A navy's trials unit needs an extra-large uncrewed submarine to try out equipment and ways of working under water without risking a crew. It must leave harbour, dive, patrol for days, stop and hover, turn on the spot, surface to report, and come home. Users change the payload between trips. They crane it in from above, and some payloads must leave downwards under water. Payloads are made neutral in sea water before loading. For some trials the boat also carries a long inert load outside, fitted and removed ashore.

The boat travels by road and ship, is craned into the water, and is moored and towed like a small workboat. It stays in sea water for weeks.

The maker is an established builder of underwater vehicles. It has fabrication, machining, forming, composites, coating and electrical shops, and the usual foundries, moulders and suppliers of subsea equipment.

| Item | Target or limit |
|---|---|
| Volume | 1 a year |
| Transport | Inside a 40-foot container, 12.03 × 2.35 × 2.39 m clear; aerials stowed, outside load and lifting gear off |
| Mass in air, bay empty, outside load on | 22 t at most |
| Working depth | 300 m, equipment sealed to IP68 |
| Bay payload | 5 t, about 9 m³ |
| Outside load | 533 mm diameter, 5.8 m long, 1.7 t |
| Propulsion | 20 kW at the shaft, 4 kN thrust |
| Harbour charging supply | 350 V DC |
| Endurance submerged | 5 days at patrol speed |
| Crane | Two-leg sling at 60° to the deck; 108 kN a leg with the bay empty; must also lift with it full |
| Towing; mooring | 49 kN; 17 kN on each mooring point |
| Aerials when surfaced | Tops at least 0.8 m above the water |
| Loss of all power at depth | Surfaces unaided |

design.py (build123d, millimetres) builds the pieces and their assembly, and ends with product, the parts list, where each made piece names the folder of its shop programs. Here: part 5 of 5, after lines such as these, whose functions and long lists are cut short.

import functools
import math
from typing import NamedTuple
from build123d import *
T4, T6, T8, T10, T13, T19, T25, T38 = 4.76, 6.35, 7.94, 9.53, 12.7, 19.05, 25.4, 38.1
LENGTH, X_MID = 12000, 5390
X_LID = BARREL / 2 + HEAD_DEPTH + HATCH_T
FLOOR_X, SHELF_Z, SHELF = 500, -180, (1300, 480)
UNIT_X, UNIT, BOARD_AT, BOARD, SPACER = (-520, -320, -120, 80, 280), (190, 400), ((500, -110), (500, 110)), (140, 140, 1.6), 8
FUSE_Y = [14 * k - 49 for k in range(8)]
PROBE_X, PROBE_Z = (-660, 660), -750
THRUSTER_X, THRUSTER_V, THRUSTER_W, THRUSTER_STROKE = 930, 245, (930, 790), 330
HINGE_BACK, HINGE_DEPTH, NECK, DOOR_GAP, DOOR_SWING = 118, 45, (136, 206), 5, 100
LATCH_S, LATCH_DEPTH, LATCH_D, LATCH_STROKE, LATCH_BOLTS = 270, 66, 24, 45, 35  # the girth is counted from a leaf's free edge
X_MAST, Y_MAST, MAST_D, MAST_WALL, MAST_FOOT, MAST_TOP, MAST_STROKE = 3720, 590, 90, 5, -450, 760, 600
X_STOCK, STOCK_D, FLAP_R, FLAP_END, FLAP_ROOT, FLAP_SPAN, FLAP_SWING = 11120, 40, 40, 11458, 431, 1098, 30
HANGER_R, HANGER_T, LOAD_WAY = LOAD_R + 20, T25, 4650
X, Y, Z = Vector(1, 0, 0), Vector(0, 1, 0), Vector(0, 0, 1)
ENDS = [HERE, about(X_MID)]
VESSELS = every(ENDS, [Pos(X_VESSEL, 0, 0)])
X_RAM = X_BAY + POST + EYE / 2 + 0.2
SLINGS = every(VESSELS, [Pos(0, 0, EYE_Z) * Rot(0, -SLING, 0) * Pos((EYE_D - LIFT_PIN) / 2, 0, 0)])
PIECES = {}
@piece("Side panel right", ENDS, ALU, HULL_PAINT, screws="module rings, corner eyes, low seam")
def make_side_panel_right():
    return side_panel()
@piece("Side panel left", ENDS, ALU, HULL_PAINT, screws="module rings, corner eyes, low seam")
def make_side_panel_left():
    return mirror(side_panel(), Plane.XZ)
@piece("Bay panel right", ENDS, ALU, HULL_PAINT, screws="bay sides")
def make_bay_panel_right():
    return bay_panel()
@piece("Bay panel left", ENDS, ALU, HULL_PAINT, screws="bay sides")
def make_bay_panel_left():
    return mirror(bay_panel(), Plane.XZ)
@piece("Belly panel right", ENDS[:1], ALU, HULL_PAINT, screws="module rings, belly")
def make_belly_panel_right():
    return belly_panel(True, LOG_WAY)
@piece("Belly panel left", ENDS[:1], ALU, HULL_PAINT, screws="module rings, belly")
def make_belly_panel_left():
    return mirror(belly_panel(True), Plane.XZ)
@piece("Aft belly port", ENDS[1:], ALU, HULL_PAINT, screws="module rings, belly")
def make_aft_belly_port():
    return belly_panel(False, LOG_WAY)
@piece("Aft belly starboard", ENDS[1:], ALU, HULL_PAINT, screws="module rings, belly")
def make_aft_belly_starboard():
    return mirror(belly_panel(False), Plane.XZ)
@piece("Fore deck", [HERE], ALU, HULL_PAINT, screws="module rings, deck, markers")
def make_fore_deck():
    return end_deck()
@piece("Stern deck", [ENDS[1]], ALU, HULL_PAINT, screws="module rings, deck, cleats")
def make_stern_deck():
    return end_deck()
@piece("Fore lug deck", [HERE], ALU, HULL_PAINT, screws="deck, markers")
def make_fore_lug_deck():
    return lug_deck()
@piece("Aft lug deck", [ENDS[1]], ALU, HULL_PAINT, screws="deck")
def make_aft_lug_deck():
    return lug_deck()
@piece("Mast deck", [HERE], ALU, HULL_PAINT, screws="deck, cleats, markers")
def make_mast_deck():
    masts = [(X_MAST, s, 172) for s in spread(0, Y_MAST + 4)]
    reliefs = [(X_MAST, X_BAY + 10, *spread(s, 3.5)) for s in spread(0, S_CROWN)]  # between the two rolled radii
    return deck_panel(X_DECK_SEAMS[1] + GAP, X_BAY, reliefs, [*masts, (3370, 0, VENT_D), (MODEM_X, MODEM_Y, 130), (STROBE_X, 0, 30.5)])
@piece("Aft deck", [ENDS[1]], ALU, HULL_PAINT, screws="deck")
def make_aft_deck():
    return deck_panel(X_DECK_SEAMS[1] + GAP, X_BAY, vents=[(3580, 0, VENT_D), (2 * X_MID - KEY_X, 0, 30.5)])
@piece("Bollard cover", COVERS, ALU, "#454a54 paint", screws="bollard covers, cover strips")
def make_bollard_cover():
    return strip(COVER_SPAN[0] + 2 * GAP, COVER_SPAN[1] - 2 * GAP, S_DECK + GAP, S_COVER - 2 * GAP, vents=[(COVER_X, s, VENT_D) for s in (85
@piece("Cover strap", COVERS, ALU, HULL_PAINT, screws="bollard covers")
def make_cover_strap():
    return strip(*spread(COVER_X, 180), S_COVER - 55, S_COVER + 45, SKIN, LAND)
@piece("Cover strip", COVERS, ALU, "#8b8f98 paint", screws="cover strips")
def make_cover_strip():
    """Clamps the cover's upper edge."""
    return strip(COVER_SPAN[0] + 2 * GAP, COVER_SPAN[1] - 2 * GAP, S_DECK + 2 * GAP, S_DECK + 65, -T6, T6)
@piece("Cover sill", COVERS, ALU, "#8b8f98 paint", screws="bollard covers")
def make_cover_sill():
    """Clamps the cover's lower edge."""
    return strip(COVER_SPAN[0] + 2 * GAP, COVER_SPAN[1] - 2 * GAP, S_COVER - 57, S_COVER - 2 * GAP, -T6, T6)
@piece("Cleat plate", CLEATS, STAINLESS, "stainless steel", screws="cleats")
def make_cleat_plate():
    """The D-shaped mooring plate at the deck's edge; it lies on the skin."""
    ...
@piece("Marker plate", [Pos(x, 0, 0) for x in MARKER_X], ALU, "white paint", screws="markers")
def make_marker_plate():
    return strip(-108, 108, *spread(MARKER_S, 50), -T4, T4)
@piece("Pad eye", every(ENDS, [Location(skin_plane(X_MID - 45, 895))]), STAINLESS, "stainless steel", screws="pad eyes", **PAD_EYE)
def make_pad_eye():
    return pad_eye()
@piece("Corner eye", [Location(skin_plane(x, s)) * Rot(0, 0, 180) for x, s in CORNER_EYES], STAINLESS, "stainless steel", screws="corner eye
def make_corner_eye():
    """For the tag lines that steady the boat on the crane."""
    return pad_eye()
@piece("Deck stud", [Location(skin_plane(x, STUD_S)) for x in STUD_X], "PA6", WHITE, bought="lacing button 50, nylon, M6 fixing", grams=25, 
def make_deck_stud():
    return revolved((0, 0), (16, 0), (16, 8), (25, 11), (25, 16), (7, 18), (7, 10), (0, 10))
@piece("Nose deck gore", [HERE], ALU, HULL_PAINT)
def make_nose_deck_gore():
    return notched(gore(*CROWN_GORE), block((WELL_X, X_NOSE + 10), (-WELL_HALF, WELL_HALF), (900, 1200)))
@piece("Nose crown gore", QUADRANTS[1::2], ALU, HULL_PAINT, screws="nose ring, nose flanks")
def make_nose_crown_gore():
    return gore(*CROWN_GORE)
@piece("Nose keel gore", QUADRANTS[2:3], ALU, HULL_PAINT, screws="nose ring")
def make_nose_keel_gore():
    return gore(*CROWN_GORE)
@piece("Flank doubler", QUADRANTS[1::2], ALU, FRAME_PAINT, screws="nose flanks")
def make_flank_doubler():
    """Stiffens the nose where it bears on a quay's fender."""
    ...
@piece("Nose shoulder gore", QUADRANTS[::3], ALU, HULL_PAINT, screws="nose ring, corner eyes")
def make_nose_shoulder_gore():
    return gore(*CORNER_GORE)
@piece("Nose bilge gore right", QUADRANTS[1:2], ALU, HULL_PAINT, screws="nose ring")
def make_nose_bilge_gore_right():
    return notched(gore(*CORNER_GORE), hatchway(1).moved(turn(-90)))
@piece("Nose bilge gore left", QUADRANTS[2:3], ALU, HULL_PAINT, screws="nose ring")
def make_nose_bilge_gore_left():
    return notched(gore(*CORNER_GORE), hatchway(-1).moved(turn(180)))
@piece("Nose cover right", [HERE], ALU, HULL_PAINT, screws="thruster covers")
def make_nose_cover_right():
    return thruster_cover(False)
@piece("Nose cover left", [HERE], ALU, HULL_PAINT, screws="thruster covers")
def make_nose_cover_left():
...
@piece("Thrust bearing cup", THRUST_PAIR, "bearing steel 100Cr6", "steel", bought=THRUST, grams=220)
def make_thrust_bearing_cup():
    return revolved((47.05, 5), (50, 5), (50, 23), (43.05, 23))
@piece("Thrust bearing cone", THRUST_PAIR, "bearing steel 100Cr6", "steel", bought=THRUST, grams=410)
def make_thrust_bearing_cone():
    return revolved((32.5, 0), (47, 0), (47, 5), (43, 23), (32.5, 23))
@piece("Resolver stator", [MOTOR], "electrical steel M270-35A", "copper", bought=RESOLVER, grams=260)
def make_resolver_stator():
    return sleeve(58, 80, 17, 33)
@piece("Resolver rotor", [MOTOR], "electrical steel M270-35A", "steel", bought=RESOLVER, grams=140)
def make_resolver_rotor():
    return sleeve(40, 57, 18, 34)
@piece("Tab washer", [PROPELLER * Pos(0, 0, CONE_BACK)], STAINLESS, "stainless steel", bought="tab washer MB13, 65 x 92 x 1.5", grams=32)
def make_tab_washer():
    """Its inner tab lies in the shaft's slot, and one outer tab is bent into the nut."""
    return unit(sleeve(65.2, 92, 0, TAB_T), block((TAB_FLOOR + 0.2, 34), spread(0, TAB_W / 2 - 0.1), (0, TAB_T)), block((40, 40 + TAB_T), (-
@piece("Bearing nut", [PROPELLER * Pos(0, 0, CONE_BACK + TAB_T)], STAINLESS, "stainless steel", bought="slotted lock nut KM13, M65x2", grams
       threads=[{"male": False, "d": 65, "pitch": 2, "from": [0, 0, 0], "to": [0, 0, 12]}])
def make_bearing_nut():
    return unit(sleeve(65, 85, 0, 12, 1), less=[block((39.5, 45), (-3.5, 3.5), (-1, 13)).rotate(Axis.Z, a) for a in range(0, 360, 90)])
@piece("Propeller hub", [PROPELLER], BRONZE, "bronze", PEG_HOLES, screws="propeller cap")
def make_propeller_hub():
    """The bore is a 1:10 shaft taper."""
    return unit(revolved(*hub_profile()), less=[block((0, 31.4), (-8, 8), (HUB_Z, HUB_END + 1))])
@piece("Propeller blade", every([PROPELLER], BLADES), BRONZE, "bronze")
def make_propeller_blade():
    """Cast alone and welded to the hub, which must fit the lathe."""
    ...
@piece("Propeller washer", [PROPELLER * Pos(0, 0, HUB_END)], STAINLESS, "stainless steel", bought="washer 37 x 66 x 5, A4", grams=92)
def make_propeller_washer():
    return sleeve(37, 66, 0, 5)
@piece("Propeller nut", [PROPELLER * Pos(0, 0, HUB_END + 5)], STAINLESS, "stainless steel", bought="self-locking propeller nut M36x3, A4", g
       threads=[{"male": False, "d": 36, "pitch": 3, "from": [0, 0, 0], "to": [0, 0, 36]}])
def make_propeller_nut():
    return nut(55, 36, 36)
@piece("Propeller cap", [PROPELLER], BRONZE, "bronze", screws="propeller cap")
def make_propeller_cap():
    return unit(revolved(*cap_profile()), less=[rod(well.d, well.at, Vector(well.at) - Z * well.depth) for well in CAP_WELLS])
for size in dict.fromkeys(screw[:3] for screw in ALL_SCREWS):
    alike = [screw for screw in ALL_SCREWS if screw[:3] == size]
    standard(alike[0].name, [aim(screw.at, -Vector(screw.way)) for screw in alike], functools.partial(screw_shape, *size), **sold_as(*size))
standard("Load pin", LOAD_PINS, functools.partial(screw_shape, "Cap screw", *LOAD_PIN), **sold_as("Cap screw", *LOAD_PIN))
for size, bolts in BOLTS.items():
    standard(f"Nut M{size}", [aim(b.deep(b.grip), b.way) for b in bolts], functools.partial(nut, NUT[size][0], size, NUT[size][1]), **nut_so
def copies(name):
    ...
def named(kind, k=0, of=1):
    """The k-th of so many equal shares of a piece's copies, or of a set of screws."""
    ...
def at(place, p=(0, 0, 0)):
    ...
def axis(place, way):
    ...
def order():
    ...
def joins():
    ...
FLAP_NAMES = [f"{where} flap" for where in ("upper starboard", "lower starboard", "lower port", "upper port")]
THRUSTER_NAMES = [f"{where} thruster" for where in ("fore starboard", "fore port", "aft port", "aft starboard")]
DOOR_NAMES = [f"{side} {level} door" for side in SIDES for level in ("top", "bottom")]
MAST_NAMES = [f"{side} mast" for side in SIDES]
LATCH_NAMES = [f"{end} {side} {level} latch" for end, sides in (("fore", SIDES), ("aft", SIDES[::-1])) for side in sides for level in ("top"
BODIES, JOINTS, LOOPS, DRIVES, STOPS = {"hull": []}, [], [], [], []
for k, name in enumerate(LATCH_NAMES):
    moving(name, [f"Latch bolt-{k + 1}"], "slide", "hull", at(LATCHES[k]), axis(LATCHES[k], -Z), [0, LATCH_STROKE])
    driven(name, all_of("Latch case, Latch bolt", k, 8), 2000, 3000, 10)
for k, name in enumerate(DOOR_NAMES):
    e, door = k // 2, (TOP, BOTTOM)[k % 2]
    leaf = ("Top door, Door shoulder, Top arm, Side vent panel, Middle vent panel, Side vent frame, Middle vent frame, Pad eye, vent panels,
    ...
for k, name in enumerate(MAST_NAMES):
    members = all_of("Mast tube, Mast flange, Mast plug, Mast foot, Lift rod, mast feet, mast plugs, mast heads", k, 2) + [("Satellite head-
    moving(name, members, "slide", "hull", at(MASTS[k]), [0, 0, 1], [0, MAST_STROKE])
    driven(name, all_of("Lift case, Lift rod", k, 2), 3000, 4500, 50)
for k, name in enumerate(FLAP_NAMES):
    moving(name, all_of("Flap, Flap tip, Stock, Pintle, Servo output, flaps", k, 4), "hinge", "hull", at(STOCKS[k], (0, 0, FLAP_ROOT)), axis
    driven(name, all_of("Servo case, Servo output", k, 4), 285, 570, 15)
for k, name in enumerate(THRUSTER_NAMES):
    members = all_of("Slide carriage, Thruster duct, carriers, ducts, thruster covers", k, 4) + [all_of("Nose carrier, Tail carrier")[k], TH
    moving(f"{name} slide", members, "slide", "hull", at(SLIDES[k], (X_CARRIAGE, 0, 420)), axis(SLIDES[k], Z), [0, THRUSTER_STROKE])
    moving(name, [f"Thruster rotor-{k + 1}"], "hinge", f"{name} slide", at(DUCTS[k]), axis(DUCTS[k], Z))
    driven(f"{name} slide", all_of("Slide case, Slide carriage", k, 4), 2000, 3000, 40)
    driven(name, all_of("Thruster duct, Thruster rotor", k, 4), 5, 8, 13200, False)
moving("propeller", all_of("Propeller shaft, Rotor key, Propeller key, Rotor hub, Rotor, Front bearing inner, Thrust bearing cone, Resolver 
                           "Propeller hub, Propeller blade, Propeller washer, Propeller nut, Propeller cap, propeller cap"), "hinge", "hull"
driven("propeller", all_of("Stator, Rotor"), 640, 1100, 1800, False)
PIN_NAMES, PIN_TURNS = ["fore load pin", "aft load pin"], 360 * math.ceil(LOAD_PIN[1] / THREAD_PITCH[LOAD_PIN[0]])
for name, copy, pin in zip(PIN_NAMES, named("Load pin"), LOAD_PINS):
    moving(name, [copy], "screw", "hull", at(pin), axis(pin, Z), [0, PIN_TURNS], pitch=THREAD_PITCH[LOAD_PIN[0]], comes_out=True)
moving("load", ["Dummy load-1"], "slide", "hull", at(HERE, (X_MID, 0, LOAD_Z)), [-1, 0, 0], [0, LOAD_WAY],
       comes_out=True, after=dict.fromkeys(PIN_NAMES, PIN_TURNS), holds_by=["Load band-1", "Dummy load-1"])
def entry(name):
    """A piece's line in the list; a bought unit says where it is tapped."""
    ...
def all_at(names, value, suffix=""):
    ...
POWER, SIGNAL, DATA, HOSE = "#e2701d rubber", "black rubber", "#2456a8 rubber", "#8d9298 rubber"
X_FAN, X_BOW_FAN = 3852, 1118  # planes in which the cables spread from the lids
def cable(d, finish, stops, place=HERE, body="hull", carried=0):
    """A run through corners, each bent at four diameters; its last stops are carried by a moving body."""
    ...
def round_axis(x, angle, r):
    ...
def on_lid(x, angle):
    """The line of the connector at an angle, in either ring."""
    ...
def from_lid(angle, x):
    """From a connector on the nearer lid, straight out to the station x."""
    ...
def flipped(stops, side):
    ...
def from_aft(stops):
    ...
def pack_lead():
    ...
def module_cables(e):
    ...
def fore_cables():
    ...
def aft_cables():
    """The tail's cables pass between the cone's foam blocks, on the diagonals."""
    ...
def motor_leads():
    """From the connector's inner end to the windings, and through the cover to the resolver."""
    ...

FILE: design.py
def trunk_cables():
    (y0, z0), (y1, z1) = TRUNK_WAYS
    low = from_lid(105, X_RAM) + [(X_RAM, 700, -170), (X_RAM, 862, -100), (X_RAM, 862, z0), (X_RAM, y0, z0)]
    battery = pack_lead() + [(3845, 850, -300), (3790, 870, 250), (3790, y1, z1)]
    inlet = from_lid(45, X_FAN + 28) + [round_axis(X_FAN + 28, 45, 330), (3830, 420, 330), (3790, y1, z1)]
    runs = []
    for side, finish in ((1, SIGNAL), (-1, DATA)):
        runs.append(cable(16, finish, flipped(low, side) + from_aft(flipped(low, -side))))
        runs.append(cable(14, POWER, flipped(battery, side) + from_aft(flipped(inlet, -side))))
        own = from_lid(135, X_FAN + 28) + [round_axis(X_FAN + 28, 135, 330), round_axis(3850, 135, 430)]
        runs.append(cable(14, POWER, flipped(own + pack_lead()[::-1], side), ENDS[1]))
    return runs


# Inside each vessel. WIRING: the unit, counted along the shelf, that each connector of the outer (-1) and the bay's (1) lid is wired to, by its angle.
# FUSED: what each output of the fuse board feeds, a unit or connectors. LINKS: the cables from unit to unit.
WIRING = [{-1: {15: 4, 75: 3, 105: 3, 165: 3, -15: 2, -75: 3, -105: 3},
           1: {22.5: 3, -22.5: 4, 45: 4, 75: 3, 105: 3, 135: 2, 165: 3, -15: 1, -45: 4, -75: 3, -105: 1, -135: 2, -165: 0, -67.5: 4, 112.5: 4, -112.5: 4, 157.5: 4, -157.5: 3}},
          {-1: {15: 4, 45: 3, 75: 3, 105: 3, 135: 3, 165: 3, -15: 0, -45: 3, -75: 3, -105: 3, -135: 3},
           1: {22.5: 3, 15: 4, 45: 1, 75: 3, 105: 2, 135: 1, 165: 3, -15: 1, -45: 1, -75: 3, -105: 1, -135: 1, -165: 2, -67.5: 4, 112.5: 4, -112.5: 4, -157.5: 3}}]
FUSED = [["watchdog", 0, 1, 2, [(-1, -15)], [(1, -15)], [(1, 135), (1, -135)], [(1, 15), (1, -165)]], ["watchdog", 0, 2, [], 1, [], [], [(1, -165)]]]
LINKS = [[(0, 1, DATA), (1, 2, DATA), (2, 3, DATA), (3, 4, POWER), (2, 4, DATA)],
         [(0, 1, POWER), (1, 3, POWER), (1, 4, POWER), (0, 2, DATA), (2, 3, DATA), (2, 4, DATA), (1, 4, SIGNAL)]]


def vessel_cables(e):
    tops, z_board = [SHELF_Z + T10 + UNIT_HEIGHT[kind] for kind in UNITS[e]], SHELF_Z + T10 + SPACER + BOARD[2]
    (x_board, y_dog), (_, y_fuse) = BOARD_AT

    def on_unit(k, dx, y):
        return UNIT_X[k] + dx, y, tops[k]

    def over(d, finish, start, stop, level):
        return cable(d, finish, [start, (*start[:2], level), (*stop[:2], level), stop], VESSELS[e])

    def from_plug(d, finish, way, angle, rise, back, level, stop):
        _, y, z = on_lid(0, angle)
        return cable(d, finish, [(way * X_LID, y, z + rise), (way * back, y, z + rise), (way * back, y, level), (*stop[:2], level), stop], VESSELS[e])

    runs = []
    for way, wiring in WIRING[e].items():
        for n, (angle, k) in enumerate(wiring.items()):
            _, y, z = on_lid(0, angle)
            heavy = UNITS[e][k] in ("Inverter", "Contactor box") or (e, way, angle) == (0, 1, 105)
            d, finish = (14, POWER) if heavy else (10, SIGNAL)
            runs.append(from_plug(d, finish, way, angle, 3, 1000 - 14 * n, 590 - 14 * n + 7 * (way > 0), on_unit(k, way * (45 + z / 6), 0.7 * y)))
    runs += [over(14 if finish == POWER else 7, finish, on_unit(a, 10, 20 * n - 40), on_unit(b, -10, 20 * n - 40), 190) for n, (a, b, finish) in enumerate(LINKS[e])]
    for n, (y, fed) in enumerate(zip(FUSE_Y, FUSED[e])):
        output = (x_board + 58, y_fuse + y, z_board)
        if isinstance(fed, list):
            runs += [from_plug(5, SIGNAL, way, angle, -7, 760 - 12 * n - 6 * k, 210 + 16 * n + 8 * k, (output[0] + 6 * k, *output[1:])) for k, (way, angle) in enumerate(fed)]
        else:
            runs.append(over(5, SIGNAL, output, (x_board + 58, y_dog + 24, z_board) if fed == "watchdog" else on_unit(fed, 0, 60 + 12 * n), 215 + 8 * n))
    beat, wet, loop = ((x_board - 58, y_dog + y, z_board) for y in (48, 14, -24))
    fore_probe, aft_probe = PROBE_X
    probe = [(aft_probe, 0, PROBE_Z), (aft_probe, 0, -600), (wet[0], -290, -300), (wet[0], -290, -60), (*wet[:2], -60), wet]
    runs += [cable(5, SIGNAL, stops, VESSELS[e]) for stops in (probe, [(fore_probe + 30, 0, PROBE_Z - 10), (aft_probe - 30, 0, PROBE_Z - 10)])]
    return runs + [over(10, SIGNAL, on_unit(4, 0, 110), (x_board - 58, y_fuse, z_board), 140), over(5, DATA, beat, on_unit(2, 0, -90), 140), over(7, SIGNAL, loop, on_unit(4, 0, -134), 160)]


def cables():
    return module_cables(0) + module_cables(1) + fore_cables() + aft_cables() + motor_leads() + trunk_cables() + vessel_cables(0) + vessel_cables(1)


if __name__ == "__main__":
    assembly = Compound(children=[
        *copies("Side panel right"),  # Side panel right
        *copies("Side panel left"),  # Side panel left
        *copies("Bay panel right"),  # Bay panel right
        *copies("Bay panel left"),  # Bay panel left
        *copies("Belly panel right"),  # Belly panel right
        *copies("Belly panel left"),  # Belly panel left
        *copies("Aft belly port"),  # Aft belly port
        *copies("Aft belly starboard"),  # Aft belly starboard
        *copies("Fore deck"),  # Fore deck
        *copies("Stern deck"),  # Stern deck
        *copies("Fore lug deck"),  # Fore lug deck
        *copies("Aft lug deck"),  # Aft lug deck
        *copies("Mast deck"),  # Mast deck
        *copies("Aft deck"),  # Aft deck
        *copies("Bollard cover"),  # Bollard cover
        *copies("Cover strap"),  # Cover strap
        *copies("Cover strip"),  # Cover strip
        *copies("Cover sill"),  # Cover sill
        *copies("Cleat plate"),  # Cleat plate
        *copies("Marker plate"),  # Marker plate
        *copies("Pad eye"),  # Pad eye
        *copies("Corner eye"),  # Corner eye
        *copies("Deck stud"),  # Deck stud
        *copies("Nose deck gore"),  # Nose deck gore
        *copies("Nose crown gore"),  # Nose crown gore
        *copies("Nose keel gore"),  # Nose keel gore
        *copies("Flank doubler"),  # Flank doubler
        *copies("Nose shoulder gore"),  # Nose shoulder gore
        *copies("Nose bilge gore right"),  # Nose bilge gore right
        *copies("Nose bilge gore left"),  # Nose bilge gore left
        *copies("Nose cover right"),  # Nose cover right
        *copies("Nose cover left"),  # Nose cover left
        *copies("Tail cover left"),  # Tail cover left
        *copies("Tail cover right"),  # Tail cover right
        *copies("Tail panel right"),  # Tail panel right
        *copies("Tail panel left"),  # Tail panel left
        *copies("Thruster panel right"),  # Thruster panel right
        *copies("Thruster panel left"),  # Thruster panel left
        *copies("Tail tip"),  # Tail tip
        *copies("Top door"),  # Top door
        *copies("Door shoulder"),  # Door shoulder
        *copies("Side vent panel"),  # Side vent panel
        *copies("Middle vent panel"),  # Middle vent panel
        *copies("Side vent frame"),  # Side vent frame
        *copies("Middle vent frame"),  # Middle vent frame
        *copies("Bottom door right"),  # Bottom door right
        *copies("Bottom door left"),  # Bottom door left
        *copies("Top arm"),  # Top arm
        *copies("Bottom arm"),  # Bottom arm
        *copies("Torque tube"),  # Torque tube
        *copies("Tube cap"),  # Tube cap
        *copies("Hinge bush"),  # Hinge bush
        *copies("Hinge pin"),  # Hinge pin
        *copies("Hinge clip"),  # Hinge clip
        *copies("Ram post"),  # Ram post
        *copies("Ram pin"),  # Ram pin
        *copies("Ram washer"),  # Ram washer
        *copies("Ram case"),  # Ram case
        *copies("Ram rod"),  # Ram rod
        *copies("Latch case"),  # Latch case
        *copies("Latch bolt"),  # Latch bolt
        *copies("Door seat"),  # Door seat
        *copies("End frame half"),  # End frame half
        *copies("Bulkhead half"),  # Bulkhead half
        *copies("End hoop"),  # End hoop
        *copies("Bulkhead hoop"),  # Bulkhead hoop
        *copies("Module beam"),  # Module beam
        *copies("Bay beam"),  # Bay beam
        *copies("Payload rail"),  # Payload rail
        *copies("Beam flange"),  # Beam flange
        *copies("Joint flange"),  # Joint flange
        *copies("Stringer"),  # Stringer
        *copies("Deck land"),  # Deck land
        *copies("Low land"),  # Low land
        *copies("Keel land"),  # Keel land
        *copies("Bay rib"),  # Bay rib
        *copies("Bay wall"),  # Bay wall
        *copies("Door land"),  # Door land
        *copies("Sill land"),  # Sill land
        *copies("Middle land"),  # Middle land
        *copies("Rib land"),  # Rib land
        *copies("Bollard shelf"),  # Bollard shelf
        *copies("Bollard gusset"),  # Bollard gusset
        *copies("Bollard"),  # Bollard
        *copies("Well floor"),  # Well floor
        *copies("Well front"),  # Well front
        *copies("Well side"),  # Well side
        *copies("Fairlead"),  # Fairlead
        *copies("Towing eye"),  # Towing eye
        *copies("Anode"),  # Anode
        *copies("Load hanger"),  # Load hanger
        *copies("Load band"),  # Load band
        *copies("Dummy load"),  # Dummy load
        *copies("Barrel half"),  # Barrel half
        *copies("Vessel head"),  # Vessel head
        *copies("Hatch ring"),  # Hatch ring
        *copies("Lid"),  # Lid
        *copies("Inner lid seal"),  # Inner lid seal
        *copies("Outer lid seal"),  # Outer lid seal
        *copies("Lid connector"),  # Lid connector
        *copies("Blanking plug"),  # Blanking plug
        *copies("Relief valve"),  # Relief valve
        *copies("Vent plug"),  # Vent plug
        *copies("Lid eye"),  # Lid eye
        *copies("Payload socket"),  # Payload socket
        *copies("Shore socket"),  # Shore socket
        *copies("Service plug"),  # Service plug
        *copies("Fill valve"),  # Fill valve
        *copies("Upper rib"),  # Upper rib
        *copies("Lower rib"),  # Lower rib
        *copies("Vessel foot"),  # Vessel foot
        *copies("Keel pad"),  # Keel pad
        *copies("Trim weight"),  # Trim weight
        *copies("Magnet bracket"),  # Magnet bracket
        *copies("Weight release"),  # Weight release
        *copies("Drop weight"),  # Drop weight
        *copies("Battery rail"),  # Battery rail
        *copies("Battery pack"),  # Battery pack
        *copies("Lifting lug"),  # Lifting lug
        *copies("Lifting ring"),  # Lifting ring
        *copies("Lifting pin"),  # Lifting pin
        *copies("Lifting pin nut"),  # Lifting pin nut
        *copies("Vessel floor"),  # Vessel floor
        *copies("Leak probe"),  # Leak probe
        *copies("Shelf"),  # Shelf
        *copies("Navigator"),  # Navigator
        *copies("Computer"),  # Computer
        *copies("Inverter"),  # Inverter
        *copies("Contactor box"),  # Contactor box
        *copies("Converter"),  # Converter
        *copies("Standby supply"),  # Standby supply
        *copies("Watchdog board"),  # Watchdog board
        *copies("Fuse board"),  # Fuse board
        *copies("Board spacer"),  # Board spacer
        *copies("Foam block"),  # Foam block
        *copies("Foam block left"),  # Foam block left
        *copies("Foam collar"),  # Foam collar
        *copies("Cone foam"),  # Cone foam
        *copies("Wall foam"),  # Wall foam
        *copies("Bilge foam"),  # Bilge foam
        *copies("Beam foam"),  # Beam foam
        *copies("Rib foam"),  # Rib foam
        *copies("Pack foam"),  # Pack foam
        *copies("Cheek foam"),  # Cheek foam
        *copies("Foam slab"),  # Foam slab
        *copies("Foam washer"),  # Foam washer
        *copies("Ballast face"),  # Ballast face
        *copies("Ballast end"),  # Ballast end
        *copies("Ballast web"),  # Ballast web
        *copies("Ballast lug"),  # Ballast lug
        *copies("Foam tray"),  # Foam tray
        *copies("Ballast valve"),  # Ballast valve
        *copies("Strut"),  # Strut
        *copies("Tank frame"),  # Tank frame
        *copies("Tank half"),  # Tank half
        *copies("Tank flange"),  # Tank flange
        *copies("Tank elbow"),  # Tank elbow
        *copies("Dip tube"),  # Dip tube
        *copies("Trim pump"),  # Trim pump
        *copies("Air bottle"),  # Air bottle
        *copies("Sonar plate"),  # Sonar plate
        *copies("Sonar"),  # Sonar
        *copies("Slide case"),  # Slide case
        *copies("Slide carriage"),  # Slide carriage
        *copies("Nose carrier"),  # Nose carrier
        *copies("Tail carrier"),  # Tail carrier
        *copies("Thruster duct"),  # Thruster duct
        *copies("Thruster rotor"),  # Thruster rotor
        *copies("Doppler log"),  # Doppler log
        *copies("Acoustic modem"),  # Acoustic modem
        *copies("Key switch"),  # Key switch
        *copies("Strobe"),  # Strobe
        *copies("Deck nut"),  # Deck nut
        *copies("Mast guide"),  # Mast guide
        *copies("Mast bush"),  # Mast bush
        *copies("Mast tube"),  # Mast tube
        *copies("Mast flange"),  # Mast flange
        *copies("Mast plug"),  # Mast plug
        *copies("Mast foot"),  # Mast foot
        *copies("Satellite head"),  # Satellite head
        *copies("Camera head"),  # Camera head
        *copies("Lift case"),  # Lift case
        *copies("Lift rod"),  # Lift rod
        *copies("Crown strap"),  # Crown strap
        *copies("Corner strap"),  # Corner strap
        *copies("Longeron"),  # Longeron
        *copies("Front fin frame"),  # Front fin frame
        *copies("Rear fin frame"),  # Rear fin frame
        *copies("Fin spar"),  # Fin spar
        *copies("Rear spar"),  # Rear spar
        *copies("Tail ring"),  # Tail ring
        *copies("Servo plate"),  # Servo plate
        *copies("Motor frame"),  # Motor frame
        *copies("Oil compensator"),  # Oil compensator
        *copies("Fin skin right"),  # Fin skin right
        *copies("Fin skin left"),  # Fin skin left
        *copies("Root rib"),  # Root rib
        *copies("Middle rib"),  # Middle rib
        *copies("Outer rib"),  # Outer rib
        *copies("Fin tip"),  # Fin tip
        *copies("Flap"),  # Flap
        *copies("Flap tip"),  # Flap tip
        *copies("Wedge insert"),  # Wedge insert
        *copies("Fin wedge"),  # Fin wedge
        *copies("Stock"),  # Stock
        *copies("Pintle"),  # Pintle
        *copies("Pintle bush"),  # Pintle bush
        *copies("Stock bush"),  # Stock bush
        *copies("Servo case"),  # Servo case
        *copies("Servo output"),  # Servo output
        *copies("Motor front cover"),  # Motor front cover
        *copies("Motor housing"),  # Motor housing
        *copies("Bearing housing"),  # Bearing housing
        *copies("Seal carrier"),  # Seal carrier
        *copies("Housing seal"),  # Housing seal
        *copies("Carrier seal"),  # Carrier seal
        *copies("Shaft seal"),  # Shaft seal
        *copies("Motor connector"),  # Motor connector
        *copies("Oil nipple"),  # Oil nipple
        *copies("Stator"),  # Stator
        *copies("Stator dowel"),  # Stator dowel
        *copies("Rotor"),  # Rotor
        *copies("Rotor hub"),  # Rotor hub
        *copies("Propeller shaft"),  # Propeller shaft
        *copies("Rotor key"),  # Rotor key
        *copies("Propeller key"),  # Propeller key
        *copies("Front bearing outer"),  # Front bearing outer
        *copies("Wave washer"),  # Wave washer
        *copies("Front bearing inner"),  # Front bearing inner
        *copies("Thrust bearing cup"),  # Thrust bearing cup
        *copies("Thrust bearing cone"),  # Thrust bearing cone
        *copies("Resolver stator"),  # Resolver stator
        *copies("Resolver rotor"),  # Resolver rotor
        *copies("Tab washer"),  # Tab washer
        *copies("Bearing nut"),  # Bearing nut
        *copies("Propeller hub"),  # Propeller hub
        *copies("Propeller blade"),  # Propeller blade
        *copies("Propeller washer"),  # Propeller washer
        *copies("Propeller nut"),  # Propeller nut
        *copies("Propeller cap"),  # Propeller cap
        *copies("Countersunk screw M8x16"),  # Countersunk screw M8x16
        *copies("Cap screw M8x25"),  # Cap screw M8x25
        *copies("Countersunk screw M8x25"),  # Countersunk screw M8x25
        *copies("Countersunk screw M5x10"),  # Countersunk screw M5x10
        *copies("Cap screw M8x16"),  # Cap screw M8x16
        *copies("Cap screw M6x16"),  # Cap screw M6x16
        *copies("Countersunk screw M8x50"),  # Countersunk screw M8x50
        *copies("Countersunk screw M12x30"),  # Countersunk screw M12x30
        *copies("Countersunk screw M8x35"),  # Countersunk screw M8x35
        *copies("Cap screw M6x20"),  # Cap screw M6x20
        *copies("Cap screw M20x40"),  # Cap screw M20x40
        *copies("Bolt M20x55"),  # Bolt M20x55
        *copies("Bolt M30x120"),  # Bolt M30x120
        *copies("Cap screw M12x35"),  # Cap screw M12x35
        *copies("Cap screw M20x45"),  # Cap screw M20x45
        *copies("Tie bolt M10x385"),  # Tie bolt M10x385
        *copies("Cap screw M12x30"),  # Cap screw M12x30
        *copies("Cap screw M10x30"),  # Cap screw M10x30
        *copies("Bolt M16x60"),  # Bolt M16x60
        *copies("Cap screw M12x60"),  # Cap screw M12x60
        *copies("Cap screw M16x35"),  # Cap screw M16x35
        *copies("Cap screw M12x70"),  # Cap screw M12x70
        *copies("Cap screw M3x16"),  # Cap screw M3x16
        *copies("Cap screw M10x35"),  # Cap screw M10x35
        *copies("Cap screw M10x40"),  # Cap screw M10x40
        *copies("Cap screw M12x25"),  # Cap screw M12x25
        *copies("Cap screw M10x25"),  # Cap screw M10x25
        *copies("Cap screw M8x20"),  # Cap screw M8x20
        *copies("Cap screw M8x30"),  # Cap screw M8x30
        *copies("Cap screw M5x16"),  # Cap screw M5x16
        *copies("Cap screw M8x35"),  # Cap screw M8x35
        *copies("Load pin"),  # Load pin
        *copies("Nut M16"),  # Nut M16
        *copies("Nut M20"),  # Nut M20
        *copies("Nut M30"),  # Nut M30
    ])

    product = {
        "name": "XV Excalibur, extra-large uncrewed submarine",
        "yearly": 1,

        "pieces": {name: entry(name) for name in PIECES},
        "bodies": BODIES,
        "joins": joins(),
        "joints": JOINTS,
        "stops": STOPS,
        "loops": LOOPS,
        "drives": DRIVES,
        "balances": True,
        "carries": [{"on": named("Payload rail"), "newtons": 49000}],  # 5 t in the bay
        "order": order(),
        # Supply: eight packs, 350 V, 416 kWh, on an unearthed bus; each pair reaches the contactor box by its own 63 A cable, and the
        # shore socket under the aft starboard bollard cover charges them through the same box. A second lead to each pair carries the
        # 24 V that holds the packs' own contactors shut, and CAN, by which the computers read charge and cell temperatures.
        #   350 V ahead of the drive contactor, 2 x 4 A: a standby supply in each vessel, which gives 24 V, 50 A and has its own battery.
        #     Through the vessel's fuse board it feeds computers (8 A fuse each), navigator, watchdog, sonar, log, modem, mast heads and strobe:
        #     19 A forward, 10 A aft. Its own fused outputs feed the mast lifts (2 x 10 A), ballast valve, bottle sensor and weight releases.
        #   350 V behind the drive contactor, 100 A: the inverter and propulsion motor (phases, resolver and thermistors in one cable), and a
        #     converter in each vessel, which gives 48 V, 125 A at fused outputs. Forward: two thrusters, their slides, two rams, four
        #     latches and a pump, 4.4 kW. Aft: the like and four flap servos, 5.6 kW. Each has a payload socket, 0.5 kW.
        #     Each drive has its encoder and brake inside, and one cable with its supply and CAN.
        # The starboard trunk carries both 350 V feeds (17 A and 4 A) and the on, reset, stop and abort lines; the port trunk Ethernet and CAN.
        # Key switch on deck. Off: both standby supplies and all packs are off, no 350 V is outside the packs, and every valve has sprung shut.
        #   Standby: 24 V is on and the computers start; a push of the key resets the watchdogs, and the packs close. The drives stay dead:
        #   so the boat is charged, filled with air and craned. Run: the drive contactor closes too.
        # Stop loop, 24 V from the aft standby supply: the service plug under the fore port bollard cover and the relays of both watchdog
        #   boards lie in series with all the packs' contactors and the drive contactor. A lost heartbeat or a wet leak probe drops a relay,
        #   which stays out until the key is pushed: 350 V is gone from cables and vessels, the brakes fall in, and the computers are told why.
        # Abort line: a dropped relay feeds it from its own vessel's standby battery. It opens each blow valve through that tank's float
        #   switch, so air flows only into a tank that holds water, and only until it is empty. Afloat, ashore or with the key off, none does.
        #   The computers can open the blow valves and vents too, and raise the masts, with the packs off.
        # The weight releases let go on command, below 330 m, or an hour after their 24 V has failed under water.
        "cables": cables(),
        "show": [
            {"move": {**all_at(MAST_NAMES, MAST_STROKE), **all_at(FLAP_NAMES, FLAP_SWING), "propeller": 360}, "seconds": 1.6, "steady": True},
            {"move": {**all_at(FLAP_NAMES, -FLAP_SWING), **all_at(THRUSTER_NAMES, THRUSTER_STROKE, " slide"), **all_at(PIN_NAMES, PIN_TURNS), "propeller": 720}, "seconds": 1.6, "steady": True},
            {"move": {**all_at(THRUSTER_NAMES, 360), **all_at(LATCH_NAMES, LATCH_STROKE), "load": LOAD_WAY}, "seconds": 1},
            {"move": all_at(DOOR_NAMES, DOOR_SWING), "seconds": 2},
        ],
        "spec": {"size": [LENGTH, None, None], "grams": 19000000, "volts": 350, "watts": 20000, "ip": 68,
                 "loads": [{"joint": "propeller", "newton_metres": 640}, {"on": "Propeller hub-1", "newtons": 4000, "way": [-1, 0, 0]}, {"joint": FLAP_NAMES[0], "newton_metres": 285},
                           {"on": "Lifting lug-1", "newtons": 108000, "way": axis(SLINGS[0], X), "at": at(SLINGS[0])},
                           {"on": "Towing eye-1", "newtons": 49000, "way": [-1, 0, 0]}, {"on": "Bollard-1", "newtons": 17000, "way": [-1, 0, 0]}]},
    }
